We stage flight demonstrations in exhibition halls and build each machine to order for one client.
We need a crewed electric multirotor hoverbike: one seat, flown by hand by the person in it.

1. Volume: two a year.
2. It carries one rider of 85 kg, clothing and helmet included.
3. It hovers for 5 minutes with him aboard and lands with a fifth of its charge left. Our charging plan allows for 45 kW in the hover.
4. Full thrust is at least 1.4 times the loaded weight.
5. Empty weight, batteries included, is 125 kg at most.
6. Ready to fly, it passes a doorway 2.6 m wide and stands in a bay 3.4 m long.
7. After the loss of any one battery, motor or flight computer, the rider can still land under control.
8. One hand movement cuts all drive power, which stays off until he arms it again. Released controls return to neutral.
9. His legs are screened from the blades. Halls are closed to bystanders, dry, at 5 to 35 °C, with hard flat floors.
10. It takes a level touchdown at three times its loaded weight without a permanent bend. The seat must hold a belted rider in a 9 g forward stop, though it may bend.
11. Batteries are charged in another room. One person carries each, so 5 kg apiece at most. No circuit may exceed 60 V DC, even at full charge.
12. It carries the client's 120 g action camera, which films the rider from behind.
13. We are a light-alloy welding and fitting shop. We can't make moulds or dies for two machines, and have no furnace that takes a welded frame.

The designer's answer:

**What the brief fixes**

I budget 112 kg empty. With the rider that makes 197 kg, or 1,933 N in the hover and 5,800 N at a 3 g touchdown. A 9 g stop throws the rider forward with 85 × 9.81 × 9 = 7,500 N. The frame can't be heat-treated after welding, so I count on about 110 MPa of yield beside a weld in 6061.

**Eight stations, two rotors each**

Losing a motor must not tip the craft, which calls for many small rotors. Sixteen in one layer, as four rows of four at 770 mm pitch with 686 mm propellers, would be 2,996 mm wide, too much for the doorway. I therefore stack them in eight coaxial pairs and accept the loss in the lower rotor's disturbed air.

Three pairs stand on each side at x ±800, 800 mm apart. Two more sit on the front ends of the main rails at x ±385, which saves a fourth set of arms. Across the discs the craft is 2,286 mm wide and 3,036 mm long. Propellers of 762 mm would leave only 8 mm between the front pairs; 686 mm leaves 84 mm.

The thrust centre lies at y = (2 × 1,550 + 2 × 800 − 2 × 800) / 8 = 388 mm. The packs are centred at y 375, so they hardly upset the trim.

**Blades between two levels**

A single-level frame with motors back to back would put both thrusts on one arm: 380 N × 400 mm / 2,657 mm³ = 57 MPa at the rail. Two levels halve that to 29 MPa and form a cage round the rider's legs.

The motors of a pair face each other, and the propellers turn 96 mm apart inside the cage's height. Facing outward, the upper side propellers would turn at z 667, beside forearms that rest at z 632.

Smoked polycarbonate panels, 2 mm thick, close the sides between the rails. Blade tips pass 55 mm outside them.

At the front, a 3 mm aluminium panel is welded to the posts and to the bar between them, 79 mm behind the nearest blade tips. Its upper and lower edges are free. A foot that presses the upper one with 300 N moves it by about 3 mm, but would push 2 mm polycarbonate into the blades.

**A frame of square saw cuts**

The frame is 30 × 30 × 3 mm tube in 6061-T6. Cross tubes and upper arms lie on the rails instead of butting into them, so nearly every end is a square cut and each lower cross tube runs unbroken from motor to motor. Rods of 6 mm tie the arm tips together.

Each upper side arm needs a second support inside its rail, or its whole moment, 190 N × 400 mm = 76 N·m, goes through one seat 30 mm long. The front and rear arms have a strut there, down to the cross tube. At the front this costs knee room: the struts stand 300 mm apart at the foot and 450 mm at the top. In the middle, struts would hit the pack leads, so one tube runs from motor to motor, the same piece as the cross tube below it.

The skids are 22 mm tube. The foot bar across them is solid 20 mm bar: a rider who stands on its middle in flight gives 834 N × 770 / 4 = 161 N·m, or 204 MPa. A tube of that size with a 3 mm wall would reach about 270 MPa, which is roughly where 6061-T6 yields. The same load bends the solid bar down by 15 mm, so it lies in saddles on top of the skids, 19 mm above the floor. Level with the skids it would clear the floor by 1 mm and could touch first.

**Torque at each rotor**

- Hover: 1,933 / 16 = 121 N, for an estimated 4.75 N·m at 5,430 rpm. The motor is rated at 5 N·m, with an 8 N·m peak.
- Trim: the rear motors need about 4.87 N·m.
- Full thrust: an estimated 190 N and 7.5 N·m at 6,800 rpm. Sixteen give 3,040 N, 1.57 times the loaded weight.
- Voltage: 6,800 / 160 rpm/V = 42.5 V of back voltage, under the pack's 51.8 V. The drop in pack, leads and windings at 126 A a motor, worst on a low pack, must still be taken off.

The propeller is screwed straight to the motor bell, without gears. Stator and magnet ring are bought; base, bell and shaft are turned here. Of the two 6001 bearings, one sits between a lip and a circlip and takes thrust both ways, because lower motors pull and upper ones push. The other floats on a wave washer.

**Eight packs and opposite pairs**

Fourteen cells reach 58.8 V when full, inside the 60 V limit. Eight packs of 14 Ah hold 5.8 kWh at 4.1 kg each; four packs of double size would break the 5 kg limit.

Each pack feeds two rotors on opposite sides that turn opposite ways, so a dead pack takes lift and torque from both sides. The rest then need up to an estimated 5.7 N·m, over the rating but under the peak: enough to land.

Each pack has its own contactor and fuses in a box behind the seat. Either of two flight boards can command every controller over two CAN buses, and two separate control channels reach every contactor. The stop button, by the right stick, opens both channels and drops all eight contactors. They stay open until the arming switch is lifted again. The sticks are bought self-centring units with 20° of travel each way.

**Seat over the packs**

The packs lie in a low slotted tray, and the seat pan presses them down through foam. Four 28 mm pillars carry the pan. At 9 g the rider gives each 1,876 N × 104 mm / 2,155 mm³ = 91 MPa, and the seat's own mass brings that to about 95 MPa.

**Leads**

Three phase leads run inside each motor's tube to a controller on a plate between the rails. Supplies of 10 mm² run inside the panels; pack leads are 25 mm². The electronics case stands on soft mounts, and its cables are laid in with their plugs on.

**Making two a year**

Tube is sawn, drilled and TIG-welded in a jig. Sheet metal and foam are laser-cut, the polycarbonate panels routed, and the metal trays are then bent. Grips, elbow rests and case are printed in PA12, which needs no mould. Propellers, controllers, packs, disconnect units, switches and camera clamp are bought.

**Assembly and service**

1. Weld the lower rails, bearers and cross tubes, then the posts, front panel, upper level, plates, stays and skids.
2. Fit grommets, switches, controllers and panels.
3. Fit the switchgear box, pack tray and packs, then seat, electronics and sticks.
4. Balance each motor with its propeller on the bench, slide it in between the levels and fit four M5 screws.
5. Plug in the packs last.

For charging, pull the eight plugs, undo four M8 screws, lift off the seat and take the packs out by their straps.

**Check against the brief**

1. Two a year: met; no piece made for it needs a mould or die of its own.
2. Rider of 85 kg: counted in the hover, landing and 9 g loads; to be tested with ballast.
3. Hover: 5.8 kWh × 0.8 / 45 kW = 6.2 minutes. The shafts alone take 4.75 N·m × 568 rad/s × 16 = 43.2 kW, so 45 kW leaves only 4% for losses and will probably be exceeded. Five minutes still holds up to 55 kW, if the packs' discharge curve shows all 5.8 kWh at 133 A each. With 13 kg of changes aboard, the shafts take 43.2 × (210 / 197)^1.5 = 47.5 kW, over the 45 kW by themselves, and 55 kW leaves 14% for losses; to be tested at the final weight. I ask the buyer: can the charging plan allow for 55 kW?
4. Thrust: 1.57 calculated, or 3,040 / (210 × 9.81) = 1.48 with 13 kg of changes aboard; to be worked out for a low pack, then tested.
5. Weight: 112 kg estimated, without the changes I ask for below, which have 125 − 112 = 13 kg to spare; to be weighed.
6. Doorway and bay: met, at 2,286 and 3,036 mm.
7. One loss: provided for; to be tested on a tether with ballast.
8. Stop and neutral: the stop is provided for, and each channel is to be tested alone. Return to neutral is met: the sticks' springs give 0.5 N·m, and about 0.2 kg of grip and lever, at most 120 mm off the pivot, takes 0.24 N·m.
9. Leg screen: met at the front against reaching the blades, by the aluminium panel; not shown at the sides, where a knee's push on the polycarbonate must be worked out against the 55 mm to the tips; missed against a thrown blade, as the weak spots say. Motor heat at 35 °C, and the controllers' heat behind the front panel, are to be tested.
10. Touchdown: not shown; the lower rails' bending between the skid struts must be worked out against 110 MPa at the welds, then tested. 9 g stop: missed. The bearers under the seat come close to welded yield at 9 g even before the seat's tipping load, so they may bend, and the pillars leave only 1 mm of bearer front and back for their welds. Each pillar needs a foot plate wider than the bearer, its welds and the bearer itself worked out with the tipping load.
11. Batteries: the weight is met, at 4.1 kg each. The 60 V limit is open: 58.8 V at full charge leaves 1.2 V for what slowing rotors feed back into a full pack. The controllers' braking must be limited to suit, and tested.
12. Camera: met, by a clamp for its 120 g on the left rear arm, about 1.2 m behind him.
13. Workshop: met; nothing made for it needs a mould or die of its own, and the frame is used as welded, without heat treatment.

Weak spots:
- The rear motors hover within 3% of their rating, so about 197 × 0.027 = 5 kg of added weight takes them over it. With all 13 kg they need 4.87 × 210 / 197 = 5.2 N·m, so beyond 5 kg motors of a higher rating must replace them. Their heat is to be tested at the final weight.
- Full thrust draws about 245 A from a pack, and is for seconds only. On a low pack it can reach the motors' peak of 134 A each, or 2 × 134 = 268 A. That is above the 200 A that plug and contactor carry all the time, so both are also rated for 270 A over 30 seconds. Branch fuses of 100 A would be overloaded; they are 150 A.
- The panels won't stop a thrown blade, and the rider's arms are unscreened. The panels, the front one included, need a backing that does, sized from the blade's energy, and higher sides by his arms; both add weight.
- The skid struts have no sideways brace, so landings must be free of drift. Braces must be added, sized for a drifting touchdown.
- The welds of the front and middle upper arms need regular crack checks, at intervals to be worked out from their fatigue loads before release.

The model that follows doesn't have the changes still asked for: the foot plates under the seat's pillars, the panels' backing with higher sides, the skid braces, and the stronger motors if these weigh over 5 kg. Every one of them holds up its release.

design.py (build123d, millimetres) builds the pieces and their assembly, and ends with product, the parts list, where each made piece names the folder of its shop programs. Its other words: bodies: what moves as one, the first standing still; joins: how the copies of a body hold; joints: a tree, each at 0 in the pose drawn; stops: copies that meet at the end of a range; cables: drawn only; order: each copy with the way it comes from, and how far; show: about six seconds of the product at work; carries: the load of its use; yearly: how many are made in a year; spec: the ratings, loads, sizes and flows of such a product; drives: what moves each axis; tools: tool points with their payload; balances: it walks, flies, swims or balances. Part 1 of 3:

FILE: design.py
"""Crewed multirotor: sixteen rotors in eight coaxial pairs on a two-level tube lattice.

x is the rider's right, y is forward, z is up; the skids stand on z = 0.
"""
import math

from build123d import *


# ---------------------------------------------------------------- lattice
TUBE, TUBE_R = 30, 1
WALL = 3
HALF = TUBE / 2
RAIL_X, SIDE_X = 385, 800
PITCH = 800  # between the three side rows
FRONT_Y, NOSE_Y, TAIL_Y = 1550, 1110, -822  # front motors, front posts, rear ends of the rails
LOW_Z, LEVEL = 325, 240
TOP_Z = LOW_Z + LEVEL
MID_Z = LOW_Z + LEVEL / 2
DECK_Z = LOW_Z + HALF
ARM_Z = TOP_Z + TUBE
INNER_X = RAIL_X - HALF
TIP = 42  # tube beyond a motor's axis
SIDES = (1, -1)
ROW_Y = {1: PITCH, 2: 0, 3: -PITCH}  # row 0 is the front pair
ARM_END_X = {1: 205, 3: 225}
POST_L, FRONT_POST_L = LEVEL - 2 * TUBE, LEVEL - TUBE
SPAN = 2 * INNER_X
STRUT_TOP_X, STRUT_LEAN = 243, 20
STRUT_H = LEVEL - TUBE
STRUT_X = STRUT_TOP_X - STRUT_H / 2 * math.tan(math.radians(STRUT_LEAN))
STRUT_L = STRUT_H / math.cos(math.radians(STRUT_LEAN))
STRUT_Z = MID_Z + TUBE
VENT = 3  # lets the air out of a tube that is welded shut
SLOT_L, SLOT_W = 36, 22  # ways for the phase leads
ENTRY_AT = 68  # slot beside each motor, from its axis
PIN_HOLE, PIN_HOLES = 4.2, [(-28, 0), (28, 0)]  # jig pins place and clock each motor plate on its tube for welding
RAIL_EXIT_AT, CROSS_EXIT_AT, ARM_EXIT_AT = 488, 465, 456  # slots at the controllers
FRONT_EXIT_AT, FRONT_EXIT_D, FRONT_EXIT_BORE = 468, 18, 14  # a front arm carries its stick in torsion: a round hole, clear of the welds' heat
STAY_D, STAY_AT, STAY_STUB, STAY_R = 6, 25, 28, 25
STAY_RUN = SIDE_X + STAY_AT - RAIL_X - HALF
STAY_BACK = FRONT_Y + STAY_AT - PITCH - HALF
STAY_TILT = math.degrees(math.atan2(TUBE, STAY_BACK))
STAY_REACH = math.hypot(STAY_BACK, TUBE) - 0.2

# ---------------------------------------------------------------- skids
SKID_D, SKID_R, SKID_RISE = 22, 120, 45
SKID_KNEES = (-495, 750)
SKID_Y, SKID_L = sum(SKID_KNEES) / 2, SKID_KNEES[1] - SKID_KNEES[0]
SKID_Z = SKID_D / 2
SKID_H = LOW_Z - HALF - SKID_Z
LIGHT_TUBE = 20
SKID_STRUT_Y = (595, -235)
COPE_LAND = 6  # where a strut's cope runs out, above the skid's axis
FOOT_D, FOOT_Y, FOOT_RISE = 20, 622, 18  # solid, to bear the rider standing on its middle, and high enough to bend under him clear of the floor

# ---------------------------------------------------------------- panels
PANEL_T, PANEL_GAP, PANEL_EDGE = 2, 2, 7
PANEL_L = PITCH - TUBE - 2 * PANEL_GAP
PANEL_SCREWS = [235 * (k - 1.5) for k in range(4)]
NOSE_L = NOSE_Y - PITCH - PANEL_GAP
NOSE_PANEL_Y = NOSE_Y + HALF - NOSE_L / 2
NOSE_SCREWS = (-115, 40)  # both behind the front motors' leads, so that no screw tip meets them
PANEL_ROWS = (LEVEL / 2 - PANEL_EDGE, PANEL_EDGE - LEVEL / 2)
RAIL_SCREW_Y = [y + u for y in (PITCH / 2, -PITCH / 2) for u in PANEL_SCREWS] + [NOSE_PANEL_Y + u for u in NOSE_SCREWS]
PILOT, SMALL_PILOT = 3.3, 2.3  # for 4.2 and 2.9 tapping screws
PANEL_HOLE = 5.5  # leaves room for the welded frame's scatter and the panel's swelling
POST_SCREWS, STRUT_SCREWS = (-60, 60), (-75, 75)
GUSSET_WAY = (320, 540, 36)  # x, z and size of the hole for the phase leads
FRONT_PANEL_T, FRONT_PANEL_LAND, FRONT_PANEL_GAP = 3, 5, 6  # stiff, as its long edges are free; room for its own welds and for the posts'

# ---------------------------------------------------------------- motors: z runs from the mounting face to the propeller
MOUNT_D, MOUNT_T = 76, 4
MOUNT_Z = HALF + MOUNT_T
SPIGOT_D, SPIGOT_H = 36, 3
MOUNT_HOLES = [(30 * math.cos(math.radians(a)), 30 * math.sin(math.radians(a))) for a in (60, 120, 240, 300)]
BASE_T = 10
BASE_VENTS, BASE_VENT_R, PLATE_VENTS = (90, 150, 210, 270), 29, (90, 270)  # air slots under the windings: angles, inner centre, and those that lie beside the tube
BASE_VENT_D, NOTCH_W, NOTCH_X, NOTCH_R = 12, 20, 22, 3.5
SHOULDER_D, STATOR_BORE, STATOR_D, SLOTS, POLES = 40, 34, 70, 36, 42
STACK_Z, STACK_H, END_TURN = 15, 20, 3.5
STEM_D = STATOR_BORE - 0.04  # bond line under the stator
SHAFT_D, BEARING_D, BEARING_W, INNER_RING_D, LIP_D = 12, 28, 8, 17.1, 24  # 6001 bearing seats
BEARING_Z, BEARING_SEAT_D, FLOATING_SEAT_D = (10, 31), BEARING_D - 0.02, BEARING_D + 0.02  # N7 for the locating bearing, G7 for the floating one
CIRCLIP_D, CIRCLIP_T, CIRCLIP_GROOVE, WAVE_H = 29.4, 1.2, 1.3, 1.5  # DIN 472 ring under the locating bearing, wave washer under the floating one
BELL_Z = BEARING_Z[1] + BEARING_W
SPACER_D, SPACER_L = 16, BEARING_Z[1] - BEARING_Z[0] - BEARING_W
MOTOR_D, CAN_Z, RIM_H = 80, 14, 4
CAN_SEAT_D, CAN_PRESS = 78, 0.09  # the aluminium rim is shrunk onto the steel can, and keeps its grip when hot
RIM_D = CAN_SEAT_D - CAN_PRESS
BELL_EDGE_Z, HUB_D, PROP_Z = 43, 44, 48
RELIEF_H, RELIEF_D, BOSS_D = 1.5, 72, 17
HUB_BORE, COLLAR_D, COLLAR_Z, COLLAR_H = 14, 18, 45, 2.8
HUB_PRESS, COLLAR_PLAY, PILOT_PLAY = 0.04, 0.2, 0.04
EDGE, THREAD_LEAD = 0.5, 0.7  # lead-in chamfers
WINDOWS, WINDOW_R, WINDOW_W, WINDOW_ARC = 6, 29, 12, 24
NUT_D, SHAFT_END_Z, PILOT_D, PILOT_TOP_Z = 10, -2.5, 10, 57  # M10 x 1 lock nut and the propeller's 10 bore
PROP_D, PROP_HUB_D, PROP_HUB_H, PROP_PLATE_T = 686, 42, 10, 3
PROP_HOLES = [(14 * math.cos(math.radians(a)), 14 * math.sin(math.radians(a))) for a in (45, 135, 225, 315)]
# radius, chord, thickness, blade angle
BLADE = [(18, 18, 8, 0), (38, 30, 7, 13), (65, 48, 6.5, 22), (105, 60, 6, 19), (160, 58, 5, 12.5), (230, 47, 3.8, 9), (295, 33, 2.6, 7), (330, 21, 1.7, 6), (PROP_D / 2, 9, 1, 6)]
# upper and lower blade positions, by side and row
BLADE_ANGLES = {(1, 0): (20, 110), (1, 1): (65, 150), (1, 2): (100, 10), (1, 3): (150, 140), (-1, 0): (120, 145), (-1, 1): (140, 160), (-1, 2): (130, 115), (-1, 3): (125, 150)}

# ---------------------------------------------------------------- speed controllers
SHEET, BEND_R = 2, 2
ESC_L, ESC_W, ESC_SCREWS = 100, 50, (-35, 35)
ESC_Y = {0: 925, 1: 640, 2: 185, 3: -640}
ESC_WAY = {0: -1, 1: -1, 2: 1, 3: 1}  # from its post to the controller, along y
ESC_Z = {True: 514, False: 396}
ESC_PLATE_W = 120
ESC_X = INNER_X - SHEET
POWER_H, SIGNAL_H, SIGNAL_OFF = 14, 4.5, 19  # leads above the controller's base; signal sockets beside its middle
LANE_Z, LANE_STEP, LANES = 455, 7.2, 6  # the supplies that run forward between the controllers
CLIP_ROWS = (1, 2)

# ---------------------------------------------------------------- cables and their ties
CORE_D, PACK_LEAD_D, PHASE_D, SIGNAL_D, LINK_D = 6.6, 9.5, 5.5, 4, 3  # silicone cores of 10, 25 and 6 mm2; sheathed signal cables
CORE_PITCH, SIGNAL_PITCH = 6.8, 4.1
SIGNAL_RISE, BUNDLE_D, BUNDLE_RISE, BUNDLE_Z = 5, 10, 8, TOP_Z + 3  # four signal cables make a bundle along each upper rail
RAIL_TIES, ARM_TIES = (-120, 60, 285, 420, 540, 760), (85, 160)  # y on the upper rails; along the stick arms
LOW_TIES, TAIL_TIES = (-330, -520, -730), (-220, -120)  # the receiver's lead: y on the lower left rail, x on the rear cross tube

# ---------------------------------------------------------------- packs: all eight lie side by side under the seat, close to the thrust centre
PACKS, PACK_L, PACK_W, PACK_H, PACK_GAP = 8, 370, 66, 78, 5
PACK_X = [(PACK_W + PACK_GAP) * (k - (PACKS - 1) / 2) for k in range(PACKS)]
STRAP_L, STRAP_W, STRAP_H, STRAP_T = 140, 25, 12, 1.5
PLUG_W, PLUG_H, PLUG_L, PLUG_NOSE, POLE_OFF, SENSE_RISE = 44, 22, 30, 14, 5.5, 7
PAD_T, PAD_D, PAD_Y, CRADLE_T = 10, 56, 160, 10
BUFFER_T, BUFFER_D, SQUEEZE = 20, 30, 6
PACK_Z = SHEET + PAD_T
SEAT_BOX_Y, SEAT_BOX_W, SEAT_BOX_D, SEAT_BOX_H = 375, 577, 386, 36
PAD_W = SEAT_BOX_W - 2 * (SHEET + BEND_R)
AIR_SLOT, AIR_SLOT_Y = (125, 36), -27.5  # in the tray's floor, under each gap between two packs

# ---------------------------------------------------------------- switchgear box behind the seat: z runs from the underside of the floor
BOX_W, FIX_X = 432, 201
LID_LIP, LID_SCREW_DROP, LID_SCREW_IN, CORNER_GAP = 24, 12, 34, 1
LID_PLAY, LID_END_PLAY = 0.1, 0.5  # the tray's side walls are free at the corners and spring to the screwed lips
REAR_BOX_Y, REAR_BOX_D, REAR_BOX_H, REAR_WALL_H, REAR_SKIRT = -131, 220, 206, 152, 60
PLATE_W, PLATE_D, PLATE_T, PLATE_FIX_Y, PLATE_SPACER_L = 420, 204, 4, 90, 85
PLATE_Z = (SHEET + PLATE_T, SHEET + PLATE_SPACER_L + 2 * PLATE_T)  # top faces: the lower tier feeds the lower rotors
UNIT_L, UNIT_W, UNIT_BASE, UNIT_SCREWS, OUTLET_Z, INLET_Z = 160, 48, 12, (-45, 45), 16, 36
CONTACTOR, MIDI_FUSE = (52, 45, 70), (42, 12, 14)  # bodies of a sealed 200 A contactor and of a bolt-down fuse on its studs
PORT_X, PORT_Y, PORT_Z = 4, 11, 24
UNIT_Y = (-75, -25, 25, 75)
INLET_X = (122, 165)  # where the pack leads pass the front wall
CONVERTER_X, CONVERTER_L, CONVERTER_W, CONVERTER_H, CONVERTER_SCREWS = 150, 70, 30, 22, (-25, 25)
PLATE_SCREWS = [(x, y) for y in UNIT_Y for x in UNIT_SCREWS] + [(CONVERTER_X + x, 0) for x in CONVERTER_SCREWS]
POWER_HOLE, POWER_BORE, SIGNAL_HOLE, RIVET_NUT_D, CLINCH_D = 18, 14, 16, 9, 5.4
FIX_HOLE, LID_HOLE, UNIT_HOLE = 7.5, 5, 4.5  # M6 on welded bearers, M4 in the folded lid, M4 in the routed plate
WASHER_T = 1.6  # ISO 7089 M6
BEARER_Y = [430, 265, REAR_BOX_Y + PLATE_FIX_Y, REAR_BOX_Y - PLATE_FIX_Y]

# ---------------------------------------------------------------- seat
PILLAR_X, PILLAR_D, PILLAR_THREAD = 308, 28, 22  # the four bear the belted rider at 9 g with 95 MPa
PILLAR_H = PACK_Z + PACK_H + BUFFER_T - SQUEEZE
PILLAR_PILOT_D = RIVET_NUT_D - 0.2
SEAT_Z = DECK_Z + PILLAR_H
SEAT_T, SEAT_R, SEAT_W, SEAT_Y0, SEAT_Y1 = 4, 5, 644, 185, 560  # the flat of the pan, which is also the packs' cover
SEAT_Y, SEAT_D = (SEAT_Y0 + SEAT_Y1) / 2, SEAT_Y1 - SEAT_Y0
SEAT_SIDE, SEAT_LIP, BACK_L, BACK_ANGLE = 52, 18, 120, 75
BELT_Y, BELT_Z, BELT_LEAN = 290, 38, 50
CUSHION_W, CUSHION_D, CUSHION_T = 410, 345, 25
BACK_PAD_H, BACK_PAD_T = 85, 20
RIDER_Y = 490  # his centre of mass, as he leans on the elbow rests with his feet on the bar

# ---------------------------------------------------------------- belly tray
BELLY_Y, BELLY_Z, BELLY_W, BELLY_L, BELLY_SLOPE = 266, 272, 170, 150, 25
BELLY_FEET = (24, 166)  # front and rear, each to a bearer
LENS_D, LENS_Y, ALTIMETER_SCREWS = 14, (-10, 10), (-18, 18)

# ---------------------------------------------------------------- sticks
STICK_ROOT_X, STICK_SWEEP, STICK_ARM_L, STICK_REACH = 255, 30, 190, 230
STICK_X = STICK_ROOT_X - STICK_REACH * math.sin(math.radians(STICK_SWEEP))
STICK_Y = PITCH + HALF + STICK_REACH * math.cos(math.radians(STICK_SWEEP))
STICK_PLATE_W, STICK_PLATE_T, TONGUE_L, TONGUE_W = 52, 6, 85, (58, 16)  # the tongue's width at the pivot and at its tip
STICK_Z = ARM_Z + LIGHT_TUBE / 2 + STICK_PLATE_T
STICK_TILT, LEVER_D, LEVER_TOP, DOME_R, STICK_BODY, STICK_SCREW_PITCH = 20, 10, 62, 19, 46, 36
STICK_SCREWS = [(s * STICK_SCREW_PITCH / 2, t * STICK_SCREW_PITCH / 2) for t in SIDES for s in SIDES]
STICK_HOLE = 3.4
GRIP_SCREW_Z, GRIP_SCREW_X = 40, 10
# height, centre x, centre y, half width, half depth
GRIP = [(23, 0, 0, 14, 15), (32, 0, 0, 17, 19), (55, -4, 3, 16.5, 21), (79, -13, 10, 16, 20), (96, -30, 21, 22, 22), (111, -55, 37, 22, 19)]
HEAD_AT, HEAD_W, HEAD_D, HEAD_Z0, HEAD_Z1, HEAD_R = (-66, 42), 58, 54, 101, 139, 11  # the heads pass each other at full inward roll
PRINT_WALL = 3
CAP_SCREWS, BUTTONS = ((-21, 0), (21, 0)), ((-8, -10), (8, -10))
BUTTON_D, BUTTON_DEPTH = 7, 19
REST_X, REST_L, REST_W, REST_Z0, REST_Z1, REST_R = 255, 120, 70, -23, 37, 14
REST_SCREWS = (-28, 28)

# ---------------------------------------------------------------- switches on the right and gauge on the left, ahead of the elbows
SWITCH_X, SWITCH_Y, SWITCH_Z, SWITCH_PANEL_L, SWITCH_SKIRT = 325, 930, 572, 160, 20
SWITCH_T, SWITCH_R = 4, 5
SWITCHES = {"Key switch": (-50, 19), "Stop button": (0, 22), "Arming switch": (50, 12)}  # place along the panel, panel hole
GAUGE_D, GAUGE_PANEL_L = 52, 90  # the usual 52 mm instrument hole

# ---------------------------------------------------------------- electronics case
CASE_Y, CASE_W, CASE_D, CASE_H, CASE_R, CASE_LID_T = -105, 240, 170, 50, 8, 4
BOBBIN_H, LID_RIBS = 15, 40
CASE_Z = DECK_Z + REAR_BOX_H + BOBBIN_H
BOBBINS = [(x, y) for x in (104, -104) for y in (55, -55)]
CASE_SCREWS = [(x, y) for x in (113, -113) for y in (78, -78)]
BOARD_T, BOARD_Z, BOARD_HOLE = 1.6, 9, 3.2
SAFETY_W, SAFETY_D, SAFETY_Y = 190, 70, -42
SAFETY_HOLES = [(x, y) for x in (90, 0, -90) for y in (30, -30)]
FLIGHT_W, FLIGHT_D, FLIGHT_X, FLIGHT_Y = 70, 60, 38, 38
FLIGHT_HOLES = [(x, y) for x in (30, -30) for y in (25, -25)]
BOARD_SCREWS = [(x, SAFETY_Y + y) for x, y in SAFETY_HOLES] + [(s * FLIGHT_X + x, FLIGHT_Y + y) for s in SIDES for x, y in FLIGHT_HOLES]
SOCKET_X = [12 * k for k in range(8)]  # one in the middle and seven to each side
SOCKET_Y, SAFETY_HEADER_Y, FLIGHT_HEADER_Y = -17, 27, -22  # on their boards
RECEIVER_W, RECEIVER_H = 34, 12
ENTRY_Z, ENTRY_W, ENTRY_H, ENTRY_T = 36, 190, 10, 4  # the cables' height, 14 over the mated plugs; one of the two rubber strips
ENTRY_LIP, ENTRY_LAP, ENTRY_GRIP, ENTRY_SQUEEZE = 2, 5, 3.5, 1.5
ENTRY_Y = -(CASE_D + ENTRY_T) / 2

# ---------------------------------------------------------------- camera
CLAMP_X, CAMERA_AT, CAMERA_TURN = -303, (-35, 47, 73), -35  # its hinge, from the clamped tube's axis

LOW = (Align.CENTER, Align.CENTER, Align.MIN)
HIGH = (Align.CENTER, Align.CENTER, Align.MAX)


def sin(angle):
    return math.sin(math.radians(angle))


def cos(angle):
    return math.cos(math.radians(angle))


def tube_section(size, x=0):
    """Square tube across the x axis."""
    with BuildSketch(Plane.YZ.offset(x)) as section:
        RectangleRounded(size, size, TUBE_R)
        Rectangle(size - 2 * WALL, size - 2 * WALL, mode=Mode.SUBTRACT)
    return section.sketch


def wall_plane(normal, size=TUBE):
    """The outside of a tube's wall, with x along the tube."""
    return Plane(Vector(normal) * size / 2, x_dir=(1, 0, 0), z_dir=normal)


def lead_slots(normal, *places):
    with BuildSketch(wall_plane(normal)) as slots:
        with Locations(*[(x, 0) for x in places]):
            SlotOverall(SLOT_L, SLOT_W)
    return slots.sketch


def pin_holes(*motors):
    """In the wall under each motor plate."""
    return circles(wall_plane((0, 0, 1)), PIN_HOLE, [(at + x, y) for at in motors for x, y in PIN_HOLES])


def air_slots(angles):
    with BuildSketch() as slots:
        with Locations(*[Rot(0, 0, a) * Pos(BASE_VENT_R + MOUNT_D / 4, 0) for a in angles]):
            SlotCenterToCenter(MOUNT_D / 2, BASE_VENT_D)
    return slots.sketch


def circles(plane, d, places):
    with BuildSketch(plane) as holes:
        with Locations(*places):
            Circle(d / 2)
    return holes.sketch


def turned(points):
    """A half section, as radius and height, to revolve about z."""
    with BuildSketch(Plane.XZ) as section:
        Polygon(*points, align=None)
    return section.sketch


def flange(origin, outward, legs, angles, t=SHEET, r=BEND_R):
    """Section of a flange that leaves a flat sheet at origin: a bend, then a leg, for each angle (positive folds up)."""
    at, heading, under, over = Vector(0, 0), 0, [], []
    normal = lambda a: Vector(-sin(a), cos(a))
    for leg, angle in zip(legs, angles):
        radius = r + t if angle > 0 else -r
        centre = at + normal(heading) * radius
        turns = (heading, heading + angle / 2, heading + angle)
        under.append(Edge.make_three_point_arc(*[centre - normal(a) * radius for a in turns]))
        over.append(Edge.make_three_point_arc(*[centre - normal(a) * (radius - t) for a in turns]))
        heading += angle
        start = centre - normal(heading) * radius
        at = start + Vector(cos(heading), sin(heading)) * leg
        under.append(Edge.make_line(start, at))
        over.append(Edge.make_line(start + normal(heading) * t, at + normal(heading) * t))
    ends = [Edge.make_line((0, 0), (0, t)), Edge.make_line(at, at + normal(heading) * t)]
    return Plane(origin, x_dir=outward, z_dir=Vector(outward).cross(Vector(0, 0, 1))) * Face(Wire(under + over + ends))


# ================================================================ lattice
# A tube that carries a motor has its origin under the motor, x inboard and z toward the motor.


def rail(outer):
    with BuildPart() as part:
        extrude(tube_section(TUBE, -TIP), TIP + FRONT_Y - TAIL_Y)
        extrude(lead_slots((0, 0, 1), ENTRY_AT), -WALL, mode=Mode.SUBTRACT)
        extrude(pin_holes(0), -WALL, mode=Mode.SUBTRACT)
        extrude(lead_slots((0, -outer, 0), RAIL_EXIT_AT), -WALL, mode=Mode.SUBTRACT)
        screws = [(FRONT_Y - y, -outer * PANEL_EDGE) for y in RAIL_SCREW_Y]
        extrude(circles(wall_plane((0, outer, 0)), PILOT, screws), -WALL, mode=Mode.SUBTRACT)
    return part.part


def make_rail_a():
    """Lower right and upper left."""
    return rail(1)


def make_rail_b():
    """Lower left and upper right."""
    return rail(-1)


def make_cross_tube():
    """Three lie on the lower rails, and one upside down on the upper rails"""
    with BuildPart() as part:
        extrude(tube_section(TUBE, -TIP), 2 * (SIDE_X + TIP))
        extrude(lead_slots((0, 0, 1), ENTRY_AT, 2 * SIDE_X - ENTRY_AT), -WALL, mode=Mode.SUBTRACT)
        extrude(pin_holes(0, 2 * SIDE_X), -WALL, mode=Mode.SUBTRACT)
        extrude(lead_slots((0, 1, 0), CROSS_EXIT_AT, 2 * SIDE_X - CROSS_EXIT_AT), -WALL, mode=Mode.SUBTRACT)
    return part.part


def make_front_arm():
    with BuildPart() as part:
        extrude(tube_section(TUBE, -TIP), TIP + SIDE_X - ARM_END_X[1])
        extrude(lead_slots((0, 0, 1), ENTRY_AT), -WALL, mode=Mode.SUBTRACT)
        extrude(circles(wall_plane((0, 0, 1)), FRONT_EXIT_D, [(FRONT_EXIT_AT, 0)]), -WALL, mode=Mode.SUBTRACT)
        extrude(pin_holes(0), -WALL, mode=Mode.SUBTRACT)
        screws = [(SIDE_X - REST_X - x, 0) for x in REST_SCREWS]
        extrude(circles(wall_plane((0, 0, -1)), PILOT, screws), -WALL, mode=Mode.SUBTRACT)
    return part.part


def make_rear_arm():
    with BuildPart() as part:
        extrude(tube_section(TUBE, -TIP), TIP + SIDE_X - ARM_END_X[3])
        extrude(lead_slots((0, 0, 1), ENTRY_AT, ARM_EXIT_AT), -WALL, mode=Mode.SUBTRACT)
        extrude(pin_holes(0), -WALL, mode=Mode.SUBTRACT)
    return part.part


def drilled_tube(length, d, places):
    with BuildPart() as part:
        extrude(tube_section(TUBE, -length / 2), length)
        extrude(circles(wall_plane((0, 0, 1)), d, [(x, 0) for x in places]), -WALL, mode=Mode.SUBTRACT)
    return part.part


def make_front_post():
    return drilled_tube(FRONT_POST_L, PILOT, POST_SCREWS)


def make_post():
    return drilled_tube(POST_L, VENT, [0])


def make_rear_post():
    return drilled_tube(POST_L, PILOT, POST_SCREWS)


def make_front_bar():
    return drilled_tube(SPAN, VENT, [0])


BEARER_HOLES = [-PILLAR_X, -FIX_X, FIX_X, PILLAR_X]


def make_bearer():
    """Between the lower rails; its holes take the rivet nuts of a tray and the pilots of two seat pillars"""
    return drilled_tube(SPAN, RIVET_NUT_D, BEARER_HOLES)


def make_arm_strut():
    """Holds an upper arm's inner end on the cross tube below; the rear two also carry the gussets"""
    with BuildPart() as part:
        extrude(tube_section(TUBE, -STRUT_L), 2 * STRUT_L)
        for end, keep in ((1, Keep.BOTTOM), (-1, Keep.TOP)):
            split(bisect_by=Plane((end * STRUT_L / 2, 0, 0), z_dir=(cos(STRUT_LEAN), -sin(STRUT_LEAN), 0)), keep=keep)
        extrude(circles(Plane.XY, PILOT, [(x, 0) for x in STRUT_SCREWS]), HALF, both=True, mode=Mode.SUBTRACT)
    return part.part


def stay(length):
    with BuildPart() as part:
        extrude(circles(Plane.YZ, STAY_D, [(0, 0)]), length / 2, both=True)
    return part.part


def make_side_stay():
    return stay(PITCH - TUBE)


def make_front_stay():
    return stay(SPAN)


CORNER_STAY = [(0, 0), (STAY_STUB, 0), (STAY_RUN, STAY_REACH - STAY_STUB), (STAY_RUN, STAY_REACH)]


def make_corner_stay():
    """Its ends are bent to meet the tubes square"""
    with BuildPart() as part:
        with BuildLine() as line:
            FilletPolyline(*CORNER_STAY, radius=STAY_R)
        sweep(circles(Plane.YZ, STAY_D, [(0, 0)]), line.line)
    return part.part


SKID_LEG = SKID_H / sin(SKID_RISE) + 13  # bent long at each end, and cut level
SKID_CORNERS = [(s * (SKID_L / 2 + leg * cos(SKID_RISE)), leg * sin(SKID_RISE)) for s, leg in ((-1, SKID_LEG), (-1, 0), (1, 0), (1, SKID_LEG))]


def make_skid():
    with BuildPart() as part:
        with BuildLine() as line:
            FilletPolyline(*SKID_CORNERS, radius=SKID_R)
        with BuildSketch(Plane((*SKID_CORNERS[0], 0), z_dir=(cos(SKID_RISE), -sin(SKID_RISE), 0))):
            Circle(SKID_D / 2)
            Circle(SKID_D / 2 - WALL, mode=Mode.SUBTRACT)
        sweep(path=line.line)
        split(bisect_by=Plane((0, SKID_H, 0), z_dir=(0, 1, 0)), keep=Keep.BOTTOM)
        extrude(circles(Plane.XZ, VENT, [(0, 0)]), -SKID_D, mode=Mode.SUBTRACT)
    return part.part


def make_skid_strut():
    """The origin lies on the skid's axis."""
    with BuildPart() as part:
        extrude(tube_section(LIGHT_TUBE, COPE_LAND), SKID_H - COPE_LAND)
        Cylinder(SKID_D / 2, TUBE, mode=Mode.SUBTRACT)
        extrude(circles(wall_plane((0, 0, 1), LIGHT_TUBE), VENT, [(TUBE, 0)]), -WALL, mode=Mode.SUBTRACT)
    return part.part


def make_foot_bar():
    with BuildPart() as part:
        extrude(circles(Plane.YZ, FOOT_D, [(0, 0)]), RAIL_X + SKID_D / 2, both=True)
        with Locations((RAIL_X, -FOOT_RISE), (-RAIL_X, -FOOT_RISE)):
            Cylinder(SKID_D / 2, TUBE, mode=Mode.SUBTRACT)
    return part.part


def make_motor_plate():
    with BuildPart() as part:
        with BuildSketch():
            Circle(MOUNT_D / 2)
            Circle(SPIGOT_D / 2 + 0.3, mode=Mode.SUBTRACT)
            with Locations(*MOUNT_HOLES):
                Circle(5.5 / 2, mode=Mode.SUBTRACT)
            with Locations(*PIN_HOLES):
                Circle(PIN_HOLE / 2, mode=Mode.SUBTRACT)
        extrude(amount=MOUNT_T)
        extrude(air_slots(PLATE_VENTS), MOUNT_T, mode=Mode.SUBTRACT)
    return part.part


def make_controller_plate():
    """Ties the two rails together beside a post and takes the controllers' heat"""
    with BuildPart() as part:
        with BuildSketch():
            RectangleRounded(ESC_PLATE_W, LEVEL, 4)
            with Locations(*[(x, z - MID_Z) for x in ESC_SCREWS for z in ESC_Z.values()]):
                Circle(4.5 / 2, mode=Mode.SUBTRACT)
            with Locations((0, LANE_Z - MID_Z)):
                Circle(3.4 / 2, mode=Mode.SUBTRACT)
        extrude(amount=SHEET)
    return part.part


def panel(length, on_rails, on_post=()):
    with BuildPart() as part:
        with BuildSketch():
            RectangleRounded(length, LEVEL, 3)
            with Locations(*[(x, y) for x in on_rails for y in PANEL_ROWS], *[(length / 2 - HALF, y) for y in on_post]):
                Circle(PANEL_HOLE / 2, mode=Mode.SUBTRACT)
        extrude(amount=PANEL_T)
    return part.part


def make_side_panel():
    return panel(PANEL_L, PANEL_SCREWS)


def make_nose_panel():
    return panel(NOSE_L, NOSE_SCREWS, POST_SCREWS)


GUSSET_SCREWS = [(RAIL_X, MID_Z + HALF + u) for u in POST_SCREWS] + [(STRUT_X + u * sin(STRUT_LEAN), STRUT_Z + u * cos(STRUT_LEAN)) for u in STRUT_SCREWS]


def make_gusset():
    """Drawn in the x and z of the right-hand one."""
    low, step, high = STRUT_Z - STRUT_H / 2 + 5, TOP_Z - HALF - 5, STRUT_Z + STRUT_H / 2 - 10
    slope = lambda z: STRUT_X - 12 + (z - STRUT_Z) * sin(STRUT_LEAN) / cos(STRUT_LEAN)
    with BuildPart() as part:
        with BuildSketch() as outline:
            Polygon((slope(low), low), (RAIL_X + 12, low), (RAIL_X + 12, step), (INNER_X - 5, step), (INNER_X - 5, high), (slope(high), high), align=None)
            fillet(outline.vertices(), 3)
            with Locations(*GUSSET_SCREWS):
                Circle(PANEL_HOLE / 2, mode=Mode.SUBTRACT)
            with Locations(GUSSET_WAY[:2]):
                Circle(GUSSET_WAY[2] / 2, mode=Mode.SUBTRACT)
        extrude(amount=PANEL_T)
    return part.part


def make_front_panel():
    """Keeps the rider's feet from the front blades"""
    with BuildPart() as part:
        with BuildSketch():
            RectangleRounded(2 * (RAIL_X + HALF - FRONT_PANEL_LAND), LEVEL - TUBE - 2 * FRONT_PANEL_GAP, 3)
        extrude(amount=FRONT_PANEL_T)
    return part.part


def make_belly_tray():
    rise = LOW_Z - HALF - BELLY_Z - SHEET
    slope = (rise - (2 * BEND_R + SHEET) * (1 - cos(BELLY_SLOPE))) / sin(BELLY_SLOPE)
    with BuildPart() as part:
        with BuildSketch():
            Rectangle(BELLY_W, BELLY_L)
            with Locations(*[(0, y) for y in LENS_Y]):
                Circle(LENS_D / 2 + 0.5, mode=Mode.SUBTRACT)
            with Locations(*[(x, 0) for x in ALTIMETER_SCREWS]):
                Circle(4.5 / 2, mode=Mode.SUBTRACT)
        extrude(amount=SHEET)
        for s, foot in zip(SIDES, BELLY_FEET):
            extrude(flange((0, s * BELLY_L / 2, 0), (0, s, 0), (slope, foot), (BELLY_SLOPE, -BELLY_SLOPE)), BELLY_W / 2, both=True)
    return part.part


def console(length, holes):
    """A shelf on an upper rail, with a skirt on its inner side. holes: place along it, and diameter."""
    half = INNER_X - SWITCH_X
    with BuildPart() as part:
        with BuildSketch():
            Rectangle(2 * half, length)
            for y, d in holes:
                with Locations((0, y)):
                    Circle(d / 2 + 0.2, mode=Mode.SUBTRACT)
        extrude(amount=SWITCH_T)
        extrude(flange((-half, 0, 0), (-1, 0, 0), [SWITCH_SKIRT], [-90], SWITCH_T, SWITCH_R), length / 2, both=True)
        fillet(part.edges().filter_by(Axis.X).group_by(Axis.Z)[0], 8)
    return part.part


def make_switch_panel():
    """In the rider's view beside the right stick, outside the sweep of his forearm"""
    return console(SWITCH_PANEL_L, SWITCHES.values())


def make_gauge_panel():
    """Beside the left stick"""
    return console(GAUGE_PANEL_L, [(0, GAUGE_D)])


def make_loom_clip():
    """Holds six pairs of supply cores against a controller plate"""
    length = LANES * LANE_STEP + 0.8
    with BuildPart() as part:
        with BuildSketch(Plane.YZ):
            with Locations((0, (POWER_H + 9.5) / 2)):
                RectangleRounded(length + 6, POWER_H + 9.5, 3)
            with Locations((0, POWER_H)):
                RectangleRounded(length, POWER_BORE, 2, mode=Mode.SUBTRACT)
            with Locations((0, POWER_H + 8)):
                Rectangle(10, 8, mode=Mode.SUBTRACT)
        extrude(amount=6, both=True)
        Cylinder(SMALL_PILOT / 2, 7, align=LOW, mode=Mode.SUBTRACT)
    return part.part


# ================================================================ motors


def make_motor_base():
    """The lower bearing lies between lip and circlip and takes the thrust both ways; the upper one floats on a wave washer."""
    c, seat, floating, lip = EDGE, BEARING_SEAT_D / 2, FLOATING_SEAT_D / 2, LIP_D / 2
    low, high, groove = BEARING_Z[0] + BEARING_W, BEARING_Z[1] - WAVE_H, BEARING_Z[0] - CIRCLIP_GROOVE
    outside = [(SPIGOT_D / 2 - c, -SPIGOT_H), (SPIGOT_D / 2, c - SPIGOT_H), (SPIGOT_D / 2, 0), (MOUNT_D / 2 - c, 0), (MOUNT_D / 2, c), (MOUNT_D / 2, BASE_T - c), (MOUNT_D / 2 - c, BASE_T),
               (SHOULDER_D / 2, BASE_T), (SHOULDER_D / 2, STACK_Z), (STEM_D / 2, STACK_Z), (STEM_D / 2, BELL_Z - c), (STEM_D / 2 - c, BELL_Z)]
    inside = [(floating + c, BELL_Z), (floating, BELL_Z - c), (floating, high), (lip, high), (lip, low), (seat, low),
              (seat, BEARING_Z[0]), (CIRCLIP_D / 2, BEARING_Z[0]), (CIRCLIP_D / 2, groove), (seat, groove), (seat, c - SPIGOT_H), (seat + c, -SPIGOT_H)]
    with BuildPart() as part:
        revolve(turned(outside + inside), Axis.Z)
        with BuildSketch():
            with Locations(*MOUNT_HOLES):
                Circle(5 / 2)
            with Locations((NOTCH_X + 15, 0)):
                RectangleRounded(30, NOTCH_W, NOTCH_R)
        extrude(amount=BASE_T, mode=Mode.SUBTRACT)
        extrude(air_slots(BASE_VENTS), BASE_T, mode=Mode.SUBTRACT)
    return part.part


def make_motor_bell():
    c, rim, seat = EDGE, BELL_Z - RIM_H, (COLLAR_D + COLLAR_PLAY) / 2
    section = [(HUB_BORE / 2, BELL_Z), (RIM_D / 2, BELL_Z), (RIM_D / 2, rim + c / 2), ((RIM_D + c) / 2, rim), (MOTOR_D / 2, rim), (MOTOR_D / 2, BELL_EDGE_Z), (HUB_D / 2, PROP_Z),
               (seat, PROP_Z), (seat, COLLAR_Z), (HUB_BORE / 2 + c, COLLAR_Z), (HUB_BORE / 2, COLLAR_Z - c)]
    with BuildPart() as part:
        revolve(turned(section), Axis.Z)
        with BuildSketch(Plane.XY.offset(BELL_Z)):
            Circle(RELIEF_D / 2)
            Circle(BOSS_D / 2, mode=Mode.SUBTRACT)
        extrude(amount=RELIEF_H, mode=Mode.SUBTRACT)
        with BuildSketch(Plane.XY.offset(BELL_Z)):
            with PolarLocations(0, WINDOWS):
                SlotArc(Edge.make_circle(WINDOW_R, start_angle=-WINDOW_ARC / 2, end_angle=WINDOW_ARC / 2), WINDOW_W)
            with Locations(*PROP_HOLES):
                Circle(4 / 2)
        extrude(amount=PROP_Z - BELL_Z, mode=Mode.SUBTRACT)
    return part.part


SHAFT_RELIEF = (8.4, BEARING_Z[0], BEARING_Z[0] + 2)  # diameter, from, to


def make_motor_shaft():
    """Nut end, journal, the bell's seat, collar and the propeller's pilot"""
    c, hub, pilot, top = EDGE, (HUB_BORE + HUB_PRESS) / 2, (PILOT_D - PILOT_PLAY) / 2, COLLAR_Z + COLLAR_H
    neck, z0, z1 = SHAFT_RELIEF
    section = [(0, SHAFT_END_Z), (NUT_D / 2 - THREAD_LEAD, SHAFT_END_Z), (NUT_D / 2, SHAFT_END_Z + THREAD_LEAD), (NUT_D / 2, z0), (neck / 2, z0), (neck / 2, z1), (SHAFT_D / 2 - c, z1), (SHAFT_D / 2, z1 + c),
               (SHAFT_D / 2, BELL_Z + c), (hub - c, BELL_Z + c), (hub, BELL_Z + 2 * c), (hub, COLLAR_Z), (COLLAR_D / 2, COLLAR_Z), (COLLAR_D / 2, top),
               (pilot, top), (pilot, PILOT_TOP_Z - c), (pilot - c, PILOT_TOP_Z), (0, PILOT_TOP_Z)]
    with BuildPart() as part:
        revolve(turned(section), Axis.Z)
    return part.part


SPACER_BORE = 12.2


def make_bearing_spacer():
    """The nut clamps both inner rings on it"""
    with BuildPart() as part:
        Cylinder(SPACER_D / 2, SPACER_L, align=LOW)
        Cylinder(SPACER_BORE / 2, SPACER_L, align=LOW, mode=Mode.SUBTRACT)
        chamfer(part.edges().filter_by(GeomType.CIRCLE).group_by(SortBy.RADIUS)[-1], 0.3)
    return part.part


def make_circlip():
    """As it sits in its groove; its lugs are left off"""
    with BuildPart() as part:
        with BuildSketch():
            Circle(CIRCLIP_D / 2)
            Circle(CIRCLIP_D / 2 - 2.9, mode=Mode.SUBTRACT)
            with Locations((CIRCLIP_D / 2, 0)):
                Rectangle(CIRCLIP_D, 7, mode=Mode.SUBTRACT)
        extrude(amount=-CIRCLIP_T)
    return part.part


def make_propeller_plate():
    with BuildPart() as part:
        with BuildSketch():
            Circle(PROP_HUB_D / 2)
            with Locations(*PROP_HOLES):
                Circle(4.5 / 2, mode=Mode.SUBTRACT)
        extrude(amount=PROP_PLATE_T)
    return part.part


LEAD_X, LEAD_Z, LEAD_PITCH = 33, 6, 5.8  # where the three phase leads leave the stator


def make_stator():
    """Yoke, teeth and coils; the lead block keys it into the base's notch"""
    yoke, coil, tip = 24, 33, STATOR_D / 2
    with BuildPart() as part:
        with BuildSketch(Plane.XY.offset(STACK_Z)):
            Circle(yoke + 0.5)
            Circle(STATOR_BORE / 2, mode=Mode.SUBTRACT)
            with PolarLocations((coil + tip - 0.5) / 2, SLOTS):
                Rectangle(tip - coil + 0.3, 4.4)
        extrude(amount=STACK_H)
        chamfer(part.edges().filter_by(GeomType.CIRCLE).group_by(SortBy.RADIUS)[0], EDGE)
        with BuildSketch(Plane.XY.offset(STACK_Z - END_TURN)):
            with PolarLocations(0, SLOTS):
                Polygon((yoke, -1.8), (coil, -2.55), (coil, 2.55), (yoke, 1.8), align=None)
        extrude(amount=STACK_H + 2 * END_TURN)
        with Locations((LEAD_X - 4, 0, 2.5)):
            Box(8, NOTCH_W - 0.4, STACK_Z - END_TURN - 2, align=LOW)
    return part.part


def make_magnet_ring():
    """Steel can with its magnets; the bell's rim is shrunk onto its rebate."""
    bore, rebate = 37.8, CAN_SEAT_D / 2
    with BuildPart() as part:
        revolve(turned([(bore, CAN_Z), (MOTOR_D / 2, CAN_Z), (MOTOR_D / 2, BELL_Z - RIM_H), (rebate, BELL_Z - RIM_H), (rebate, BELL_Z - 0.3), (rebate - 0.3, BELL_Z), (bore, BELL_Z)]), Axis.Z)
        with BuildSketch(Plane.XY.offset(STACK_Z)):
            with PolarLocations(STATOR_D / 2 + 1.8, POLES):
                Rectangle(2.6, 4.4)
        extrude(amount=STACK_H - 0.5)
    return part.part


def propeller(hand):
    """Thrust is along +z; hand is 1 if it turns anticlockwise from above."""
    foil = [(-0.6, 0.02), (-0.3, 0.42), (0.05, 0.66), (0.3, 0.5), (0.4, 0), (0.3, -0.3), (0.05, -0.34), (-0.3, -0.24), (-0.6, -0.1)]
    sections = []
    for r, chord, thick, angle in BLADE:
        points = [(r, hand * (u * chord * cos(angle) - w * thick * sin(angle)), u * chord * sin(angle) + (w - 0.15) * thick * cos(angle)) for u, w in foil]
        sections.append(Face(Wire([Edge.make_spline([Vector(p) for p in points], parameters=list(range(len(foil)))), Edge.make_line(points[-1], points[0])])))
    with BuildPart() as part:
        blade = loft(sections)
        add(blade.rotate(Axis.Z, 180))
        Cylinder(PROP_HUB_D / 2, PROP_HUB_H)
        Cylinder(PILOT_D / 2, PROP_HUB_H, mode=Mode.SUBTRACT)
        with Locations(*PROP_HOLES):
            Cylinder(4.3 / 2, PROP_HUB_H, mode=Mode.SUBTRACT)
    return part.part


def make_propeller_ccw():
    return propeller(1)


def make_propeller_cw():
    return propeller(-1)


def make_speed_controller():
    """Sockets for the phase leads' bullets at +x and for the supply plug at -x; at the corners, in and out for each of two CAN buses"""
    with BuildPart() as part:
        with BuildSketch():
            RectangleRounded(ESC_L - 8, ESC_W, 3)
        extrude(amount=22)
        with Locations((0, 0, 22)), GridLocations(0, 7, 1, 7):
            Box(ESC_L - 16, 2, 7, align=LOW)
        with Locations((0, 0, POWER_H)):
            Box(ESC_L, 22, 14)
        with Locations((0, 0, SIGNAL_H)), GridLocations(0, 2 * SIGNAL_OFF, 1, 2):
            Box(ESC_L, 7, 7)
        with Locations(*[(x, 0) for x in ESC_SCREWS]):
            Cylinder(4 / 2, 8, align=LOW, mode=Mode.SUBTRACT)
    return part.part


# ================================================================ pack tray and switchgear box

LID_SCREWS = (REAR_BOX_D / 2 - LID_SCREW_IN, LID_SCREW_IN - REAR_BOX_D / 2)
INLETS = [(s * x, z + INLET_Z) for z in PLATE_Z for s in SIDES for x in INLET_X]


def tray(width, depth, height, wall_height, fixings):
    fold = BEND_R + SHEET
    flat_w, flat_d = width - 2 * fold, depth - 2 * fold
    with BuildPart() as part:
        with BuildSketch():
            Rectangle(flat_w, flat_d)
            with Locations(*[(s * FIX_X, y) for s in SIDES for y in fixings]):
                Circle(FIX_HOLE / 2, mode=Mode.SUBTRACT)
        extrude(amount=SHEET)
        for s in SIDES:
            extrude(flange((s * flat_w / 2, 0, 0), (s, 0, 0), [height - fold], [90]), flat_d / 2 - CORNER_GAP, both=True)
            extrude(flange((0, s * flat_d / 2, 0), (0, s, 0), [wall_height - fold], [90]), flat_w / 2 - CORNER_GAP, both=True)
    return part.part


def make_seat_tray():
    """Low walls and a slotted floor: air passes between the packs, and a pack's gas leaves below and to the sides"""
    with BuildPart() as part:
        add(tray(SEAT_BOX_W, SEAT_BOX_D, SEAT_BOX_H, SEAT_BOX_H, [y - SEAT_BOX_Y for y in BEARER_Y[:2]]))
        with BuildSketch(), Locations((0, AIR_SLOT_Y)), GridLocations(PACK_W + PACK_GAP, 0, PACKS - 1, 1):
            SlotOverall(*AIR_SLOT, rotation=90)
        extrude(amount=SHEET, mode=Mode.SUBTRACT)
    return part.part


def make_rear_tray():
    with BuildPart() as part:
        add(tray(BOX_W, REAR_BOX_D, REAR_BOX_H - BEND_R - SHEET, REAR_WALL_H, (PLATE_FIX_Y, -PLATE_FIX_Y)))
        extrude(circles(Plane.YZ, POWER_HOLE, [(y, z + OUTLET_Z) for z in PLATE_Z for y in UNIT_Y]), BOX_W, both=True, mode=Mode.SUBTRACT)
        for s, z in zip(SIDES, PLATE_Z):
            extrude(circles(Plane.YZ, SIGNAL_HOLE, [(0, z + OUTLET_Z)]), s * BOX_W, mode=Mode.SUBTRACT)
        extrude(circles(Plane.YZ, CLINCH_D, [(y, REAR_BOX_H - LID_SCREW_DROP) for y in LID_SCREWS]), BOX_W, both=True, mode=Mode.SUBTRACT)
        with BuildSketch(Plane.XZ), Locations(*INLETS):
            SlotOverall(SLOT_L, SLOT_W)
        extrude(amount=-REAR_BOX_D, mode=Mode.SUBTRACT)
    return part.part


def make_rear_lid():
    fold = BEND_R + SHEET
    flat_w, flat_d = BOX_W + 2 * (LID_PLAY - BEND_R), REAR_BOX_D + 2 * (LID_END_PLAY - BEND_R)
    with BuildPart() as part:
        Box(flat_w, flat_d, SHEET, align=LOW)
        for s in SIDES:
            extrude(flange((s * flat_w / 2, 0, 0), (s, 0, 0), [LID_LIP - fold], [-90]), flat_d / 2 - CORNER_GAP, both=True)
            extrude(flange((0, s * flat_d / 2, 0), (0, s, 0), [REAR_SKIRT - fold], [-90]), flat_w / 2 - CORNER_GAP, both=True)
        extrude(circles(Plane.YZ, LID_HOLE, [(y, SHEET - LID_SCREW_DROP) for y in LID_SCREWS]), BOX_W, both=True, mode=Mode.SUBTRACT)
        extrude(circles(Plane.XY, CLINCH_D, [(x, y + CASE_Y - REAR_BOX_Y) for x, y in BOBBINS]), SHEET, mode=Mode.SUBTRACT)
    return part.part


def make_seat_pad():
    """Foam under the packs' ends, which keeps them off the tray's screws"""
    with BuildPart() as part:
        with BuildSketch():
            RectangleRounded(PAD_W, PAD_D, 3)
        extrude(amount=PAD_T)
    return part.part


def make_seat_cradle():
    """A foam comb that keeps the packs apart and off the tray's walls; its back lies toward +y"""
    end = PACK_L / 2 - PAD_Y
    with BuildPart() as part:
        with BuildSketch():
            with Locations((0, (end + PACK_GAP + 1) / 2)):
                Rectangle(SEAT_BOX_W - 2 * SHEET, end + PACK_GAP + 1)
            with Locations(*[(x, 0) for x in PACK_X]):
                Rectangle(PACK_W, 2 * end, mode=Mode.SUBTRACT)
        extrude(amount=CRADLE_T)
    return part.part


def make_seat_buffer():
    """Foam under the seat pan, which presses the packs down"""
    with BuildPart() as part:
        with BuildSketch():
            RectangleRounded(PAD_W, BUFFER_D, 3)
        extrude(amount=BUFFER_T)
    return part.part


COUNTERSINK = 9


def make_switch_plate():
    """The switchgear stands on z = 0"""
    with BuildPart() as part:
        with BuildSketch():
            RectangleRounded(PLATE_W, PLATE_D, 4)
            with GridLocations(2 * FIX_X, 2 * PLATE_FIX_Y, 2, 2):
                Circle(FIX_HOLE / 2, mode=Mode.SUBTRACT)
        extrude(amount=-PLATE_T)
        with Locations(*[Location((x, y, -PLATE_T), (180, 0, 0)) for x, y in PLATE_SCREWS]):
            CounterSinkHole(UNIT_HOLE / 2, COUNTERSINK / 2, counter_sink_angle=90)
    return part.part


def plug_nose(y):
    """Two cut corners key it."""
    with BuildSketch(Plane.XZ.offset(-y)) as nose:
        Rectangle(PLUG_W - 4, PLUG_H - 4)
        chamfer(nose.vertices().group_by(Axis.Y)[-1], 5)
    return nose.sketch


def make_battery_pack():
    """Two stacks of seven cells end to end; the socket is sunk in the -y end, and a lifting strap lies over the middle"""
    with BuildPart() as part:
        Box(PACK_W, PACK_L, PACK_H)
        fillet(part.edges(), 3)
        extrude(plug_nose(-PACK_L / 2), -PLUG_NOSE, mode=Mode.SUBTRACT)
        with BuildSketch(Plane.YZ), Locations((0, PACK_H / 2)):
            RectangleRounded(STRAP_L, 2 * STRAP_H, STRAP_H - 2)
            RectangleRounded(STRAP_L - 2 * STRAP_T, 2 * (STRAP_H - STRAP_T), STRAP_H - 2 - STRAP_T, mode=Mode.SUBTRACT)
        extrude(amount=STRAP_W / 2, both=True)
    return part.part


def make_pack_plug():
    """On the leads from a disconnect unit; pulled out, it isolates its pack"""
    with BuildPart() as part:
        with BuildSketch(Plane.XZ):
            RectangleRounded(PLUG_W, PLUG_H, 4)
        extrude(amount=PLUG_L)
        extrude(plug_nose(0), 0.5 - PLUG_NOSE)
        chamfer(part.edges().group_by(Axis.Y)[-1], 1)
    return part.part


def make_disconnect_unit():
    """From +x: inlet block, contactor, link sockets, two branch fuses with the precharge resistor between them; an outlet at each end"""
    with BuildPart() as part:
        Box(UNIT_L, UNIT_W, UNIT_BASE, align=LOW)
        for s, height in zip(SIDES, (INLET_Z, OUTLET_Z)):
            with Locations((s * (UNIT_L / 2 - 8), 0)):
                Box(16, UNIT_W, height + 10, align=LOW)
        with Locations((37, 0, UNIT_BASE)):
            Box(*CONTACTOR, align=LOW)
        Box(4 * PORT_X, UNIT_W - 4, PORT_Z, align=LOW)
        with Locations((-37, 0, UNIT_BASE)), GridLocations(0, 32, 1, 2):
            Box(*MIDI_FUSE, align=LOW)
        with Locations((-37, 0, UNIT_BASE + 4)):
            Cylinder(6, 44, rotation=(0, 90, 0))
        with Locations(*[(x, 0) for x in UNIT_SCREWS]):
            Cylinder(4 / 2, 10, align=LOW, mode=Mode.SUBTRACT)
    return part.part


def make_converter():
    """Makes one channel's 12 V from the four packs of its tier"""
    with BuildPart() as part:
        Box(CONVERTER_L, CONVERTER_W, CONVERTER_H, align=LOW)
        with Locations((8, 0, CONVERTER_H)), GridLocations(6, 0, 8, 1):
            Box(2, CONVERTER_W, 6, align=LOW)
        with Locations(*[(x, 0) for x in CONVERTER_SCREWS]):
            Cylinder(4 / 2, 10, align=LOW, mode=Mode.SUBTRACT)
    return part.part


SPACER_STUD = 16


def make_plate_spacer():
    """Clamps the lower switch plate and carries the upper one"""
    with BuildPart() as part:
        with BuildSketch():
            RegularPolygon(5, 6, major_radius=False)
        extrude(amount=PLATE_SPACER_L)
        Cylinder(6 / 2, SPACER_STUD, align=HIGH)
        with Locations((0, 0, PLATE_SPACER_L)):
            Cylinder(6 / 2, 15, align=HIGH, mode=Mode.SUBTRACT)
    return part.part


# ================================================================ seat


def make_seat_pillar():
    """Lifts the seat over the packs; its pilot stands in a bearer for welding"""
    with BuildPart() as part:
        Cylinder(PILLAR_D / 2, PILLAR_H, align=LOW)
        Cylinder(PILLAR_PILOT_D / 2, WALL, align=HIGH)
        for end in (0, -1):
            chamfer(part.edges().filter_by(GeomType.CIRCLE).group_by(Axis.Z)[end], EDGE)
        with Locations((0, 0, PILLAR_H)):
            Cylinder(8 / 2, PILLAR_THREAD, align=HIGH, mode=Mode.SUBTRACT)
            Cylinder(6.8 / 2, PILLAR_THREAD + 4, align=HIGH, mode=Mode.SUBTRACT)
    return part.part

def make_seat_pan():
    """Floor, two sides, front lip and a low back"""
    fold = dict(t=SEAT_T, r=SEAT_R)
    with BuildPart() as part:
        with BuildSketch():
            Rectangle(SEAT_W, SEAT_D)
            with Locations(*[(s * PILLAR_X, y - SEAT_Y) for s in SIDES for y in BEARER_Y[:2]]):
                Circle(10 / 2, mode=Mode.SUBTRACT)
        extrude(amount=SEAT_T)
        for s in SIDES:
            extrude(flange((s * SEAT_W / 2, 0, 0), (s, 0, 0), [SEAT_SIDE], [90], **fold), SEAT_D / 2 - CORNER_GAP, both=True)
        extrude(flange((0, SEAT_D / 2, 0), (0, 1, 0), [SEAT_LIP], [-90], **fold), SEAT_W / 2 - CORNER_GAP, both=True)
        extrude(flange((0, -SEAT_D / 2, 0), (0, -1, 0), [BACK_L], [BACK_ANGLE], **fold), SEAT_W / 2 - CORNER_GAP, both=True)
        corners = part.edges().filter_by(lambda e: e.geom_type == GeomType.LINE and abs(e.length - SEAT_T) < 0.01 and e.center().Z > SEAT_SIDE)
        fillet(corners, 25)
        extrude(circles(Plane.YZ, 9, [(BELT_Y - SEAT_Y, BELT_Z)]), SEAT_W, both=True, mode=Mode.SUBTRACT)
    return part.part


def cushion(depth, thickness):
    with BuildPart() as part:
        with BuildSketch():
            RectangleRounded(CUSHION_W, depth, 30)
        extrude(amount=thickness)
    return part.part


def make_seat_cushion():
    """Closed-cell foam with a skin"""
    return cushion(CUSHION_D, CUSHION_T)


def make_back_cushion():
    """Glued to the pan's back"""
    return cushion(BACK_PAD_H, BACK_PAD_T)


def make_lap_belt():
    """Two anchor plates, webbing and a buckle"""
    x = SEAT_W / 2 + SEAT_R
    with BuildPart() as part:
        with BuildSketch(Plane.XZ.offset(-22)):
            with Locations((0, 20)):
                Ellipse(x - 0.75, 130)
                Ellipse(x - 2.25, 128.5, mode=Mode.SUBTRACT)
            split(bisect_by=Plane.XZ.offset(-20), keep=Keep.BOTTOM)
        extrude(amount=44)
        with Locations((x - 1.5, 0, 5), (1.5 - x, 0, 5)):
            Box(3, 46, 38)
        with Locations((0, 0, 152)):
            Box(70, 56, 14)
        Cylinder(8.5 / 2, 2 * x, rotation=(0, 90, 0), mode=Mode.SUBTRACT)
    return part.part


# ================================================================ sticks: the origin is the pivot


def make_stick_arm():
    with BuildPart() as part:
        extrude(tube_section(LIGHT_TUBE, -LIGHT_TUBE), STICK_ARM_L + LIGHT_TUBE)
        split(bisect_by=Plane((0, 0, 0), z_dir=(cos(STICK_SWEEP), -sin(STICK_SWEEP), 0)), keep=Keep.TOP)
    return part.part


def make_stick_plate():
    with BuildPart() as part:
        with BuildSketch():
            RectangleRounded(STICK_PLATE_W, STICK_PLATE_W, 6)
            root, tip = (w / 2 for w in TONGUE_W)
            Polygon((0, -root), (TONGUE_L, -tip), (TONGUE_L, tip), (0, root), rotation=STICK_SWEEP - 90, align=None)
            Circle(DOME_R + 0.3, mode=Mode.SUBTRACT)
            with Locations(*STICK_SCREWS):
                Circle(STICK_HOLE / 2, mode=Mode.SUBTRACT)
        extrude(amount=STICK_PLATE_T / 2, both=True)
    return part.part


def make_stick_housing():
    """The square gate in the dome stops the lever."""
    gate = lambda z: 2 * (z * sin(STICK_TILT) + LEVER_D / 2) / cos(STICK_TILT)
    with BuildPart() as part:
        with BuildSketch(Plane.XY.offset(-STICK_PLATE_T)):
            RectangleRounded(STICK_BODY, STICK_BODY, 4)
        extrude(amount=-34)
        Sphere(DOME_R)
        Sphere(DOME_R - 2.5, mode=Mode.SUBTRACT)
        for z in (6, DOME_R + 1):
            with BuildSketch(Plane.XY.offset(z)):
                Rectangle(gate(z), gate(z))
        loft(mode=Mode.SUBTRACT)
        Cylinder(2.05, 2 * DOME_R - 2, rotation=(0, 90, 0), mode=Mode.SUBTRACT)
        with Locations((0, 0, -STICK_PLATE_T)), Locations(*STICK_SCREWS):
            Cylinder(3 / 2, 8, align=HIGH, mode=Mode.SUBTRACT)
    return part.part


def make_stick_gimbal():
    """The ring between housing and lever"""
    with BuildPart() as part:
        Cylinder(13, 8)
        Cylinder(2, 2 * DOME_R - 2.2, rotation=(0, 90, 0))
        Cylinder(8, 8, mode=Mode.SUBTRACT)
        Cylinder(2.05, 24, rotation=(90, 0, 0), mode=Mode.SUBTRACT)
    return part.part


def make_stick_lever():
    inner, outer, spread = DOME_R + 0.5, DOME_R + 2, 50
    with BuildPart() as part:
        with BuildSketch(Plane.XZ):
            with BuildLine():
                CenterArc((0, 0), inner, 90, -spread)
                CenterArc((0, 0), outer, 90, -spread)
                Line((0, inner), (0, outer))
                Line((inner * sin(spread), inner * cos(spread)), (outer * sin(spread), outer * cos(spread)))
            make_face()
        revolve(axis=Axis.Z)
        with Locations((0, 0, LEVER_TOP)):
            Cylinder(LEVER_D / 2, LEVER_TOP + 13, align=HIGH)
        Cylinder(2, 23.8, rotation=(90, 0, 0))
        with Locations((0, 0, GRIP_SCREW_Z)):
            Cylinder(4 / 2, LEVER_D + 2, rotation=(0, 90, 0), mode=Mode.SUBTRACT)
    return part.part


GRIP_WAY = [(0, 0, LEVER_TOP - 2), (-52, 35, HEAD_Z0 + 11)]  # for the buttons' lead
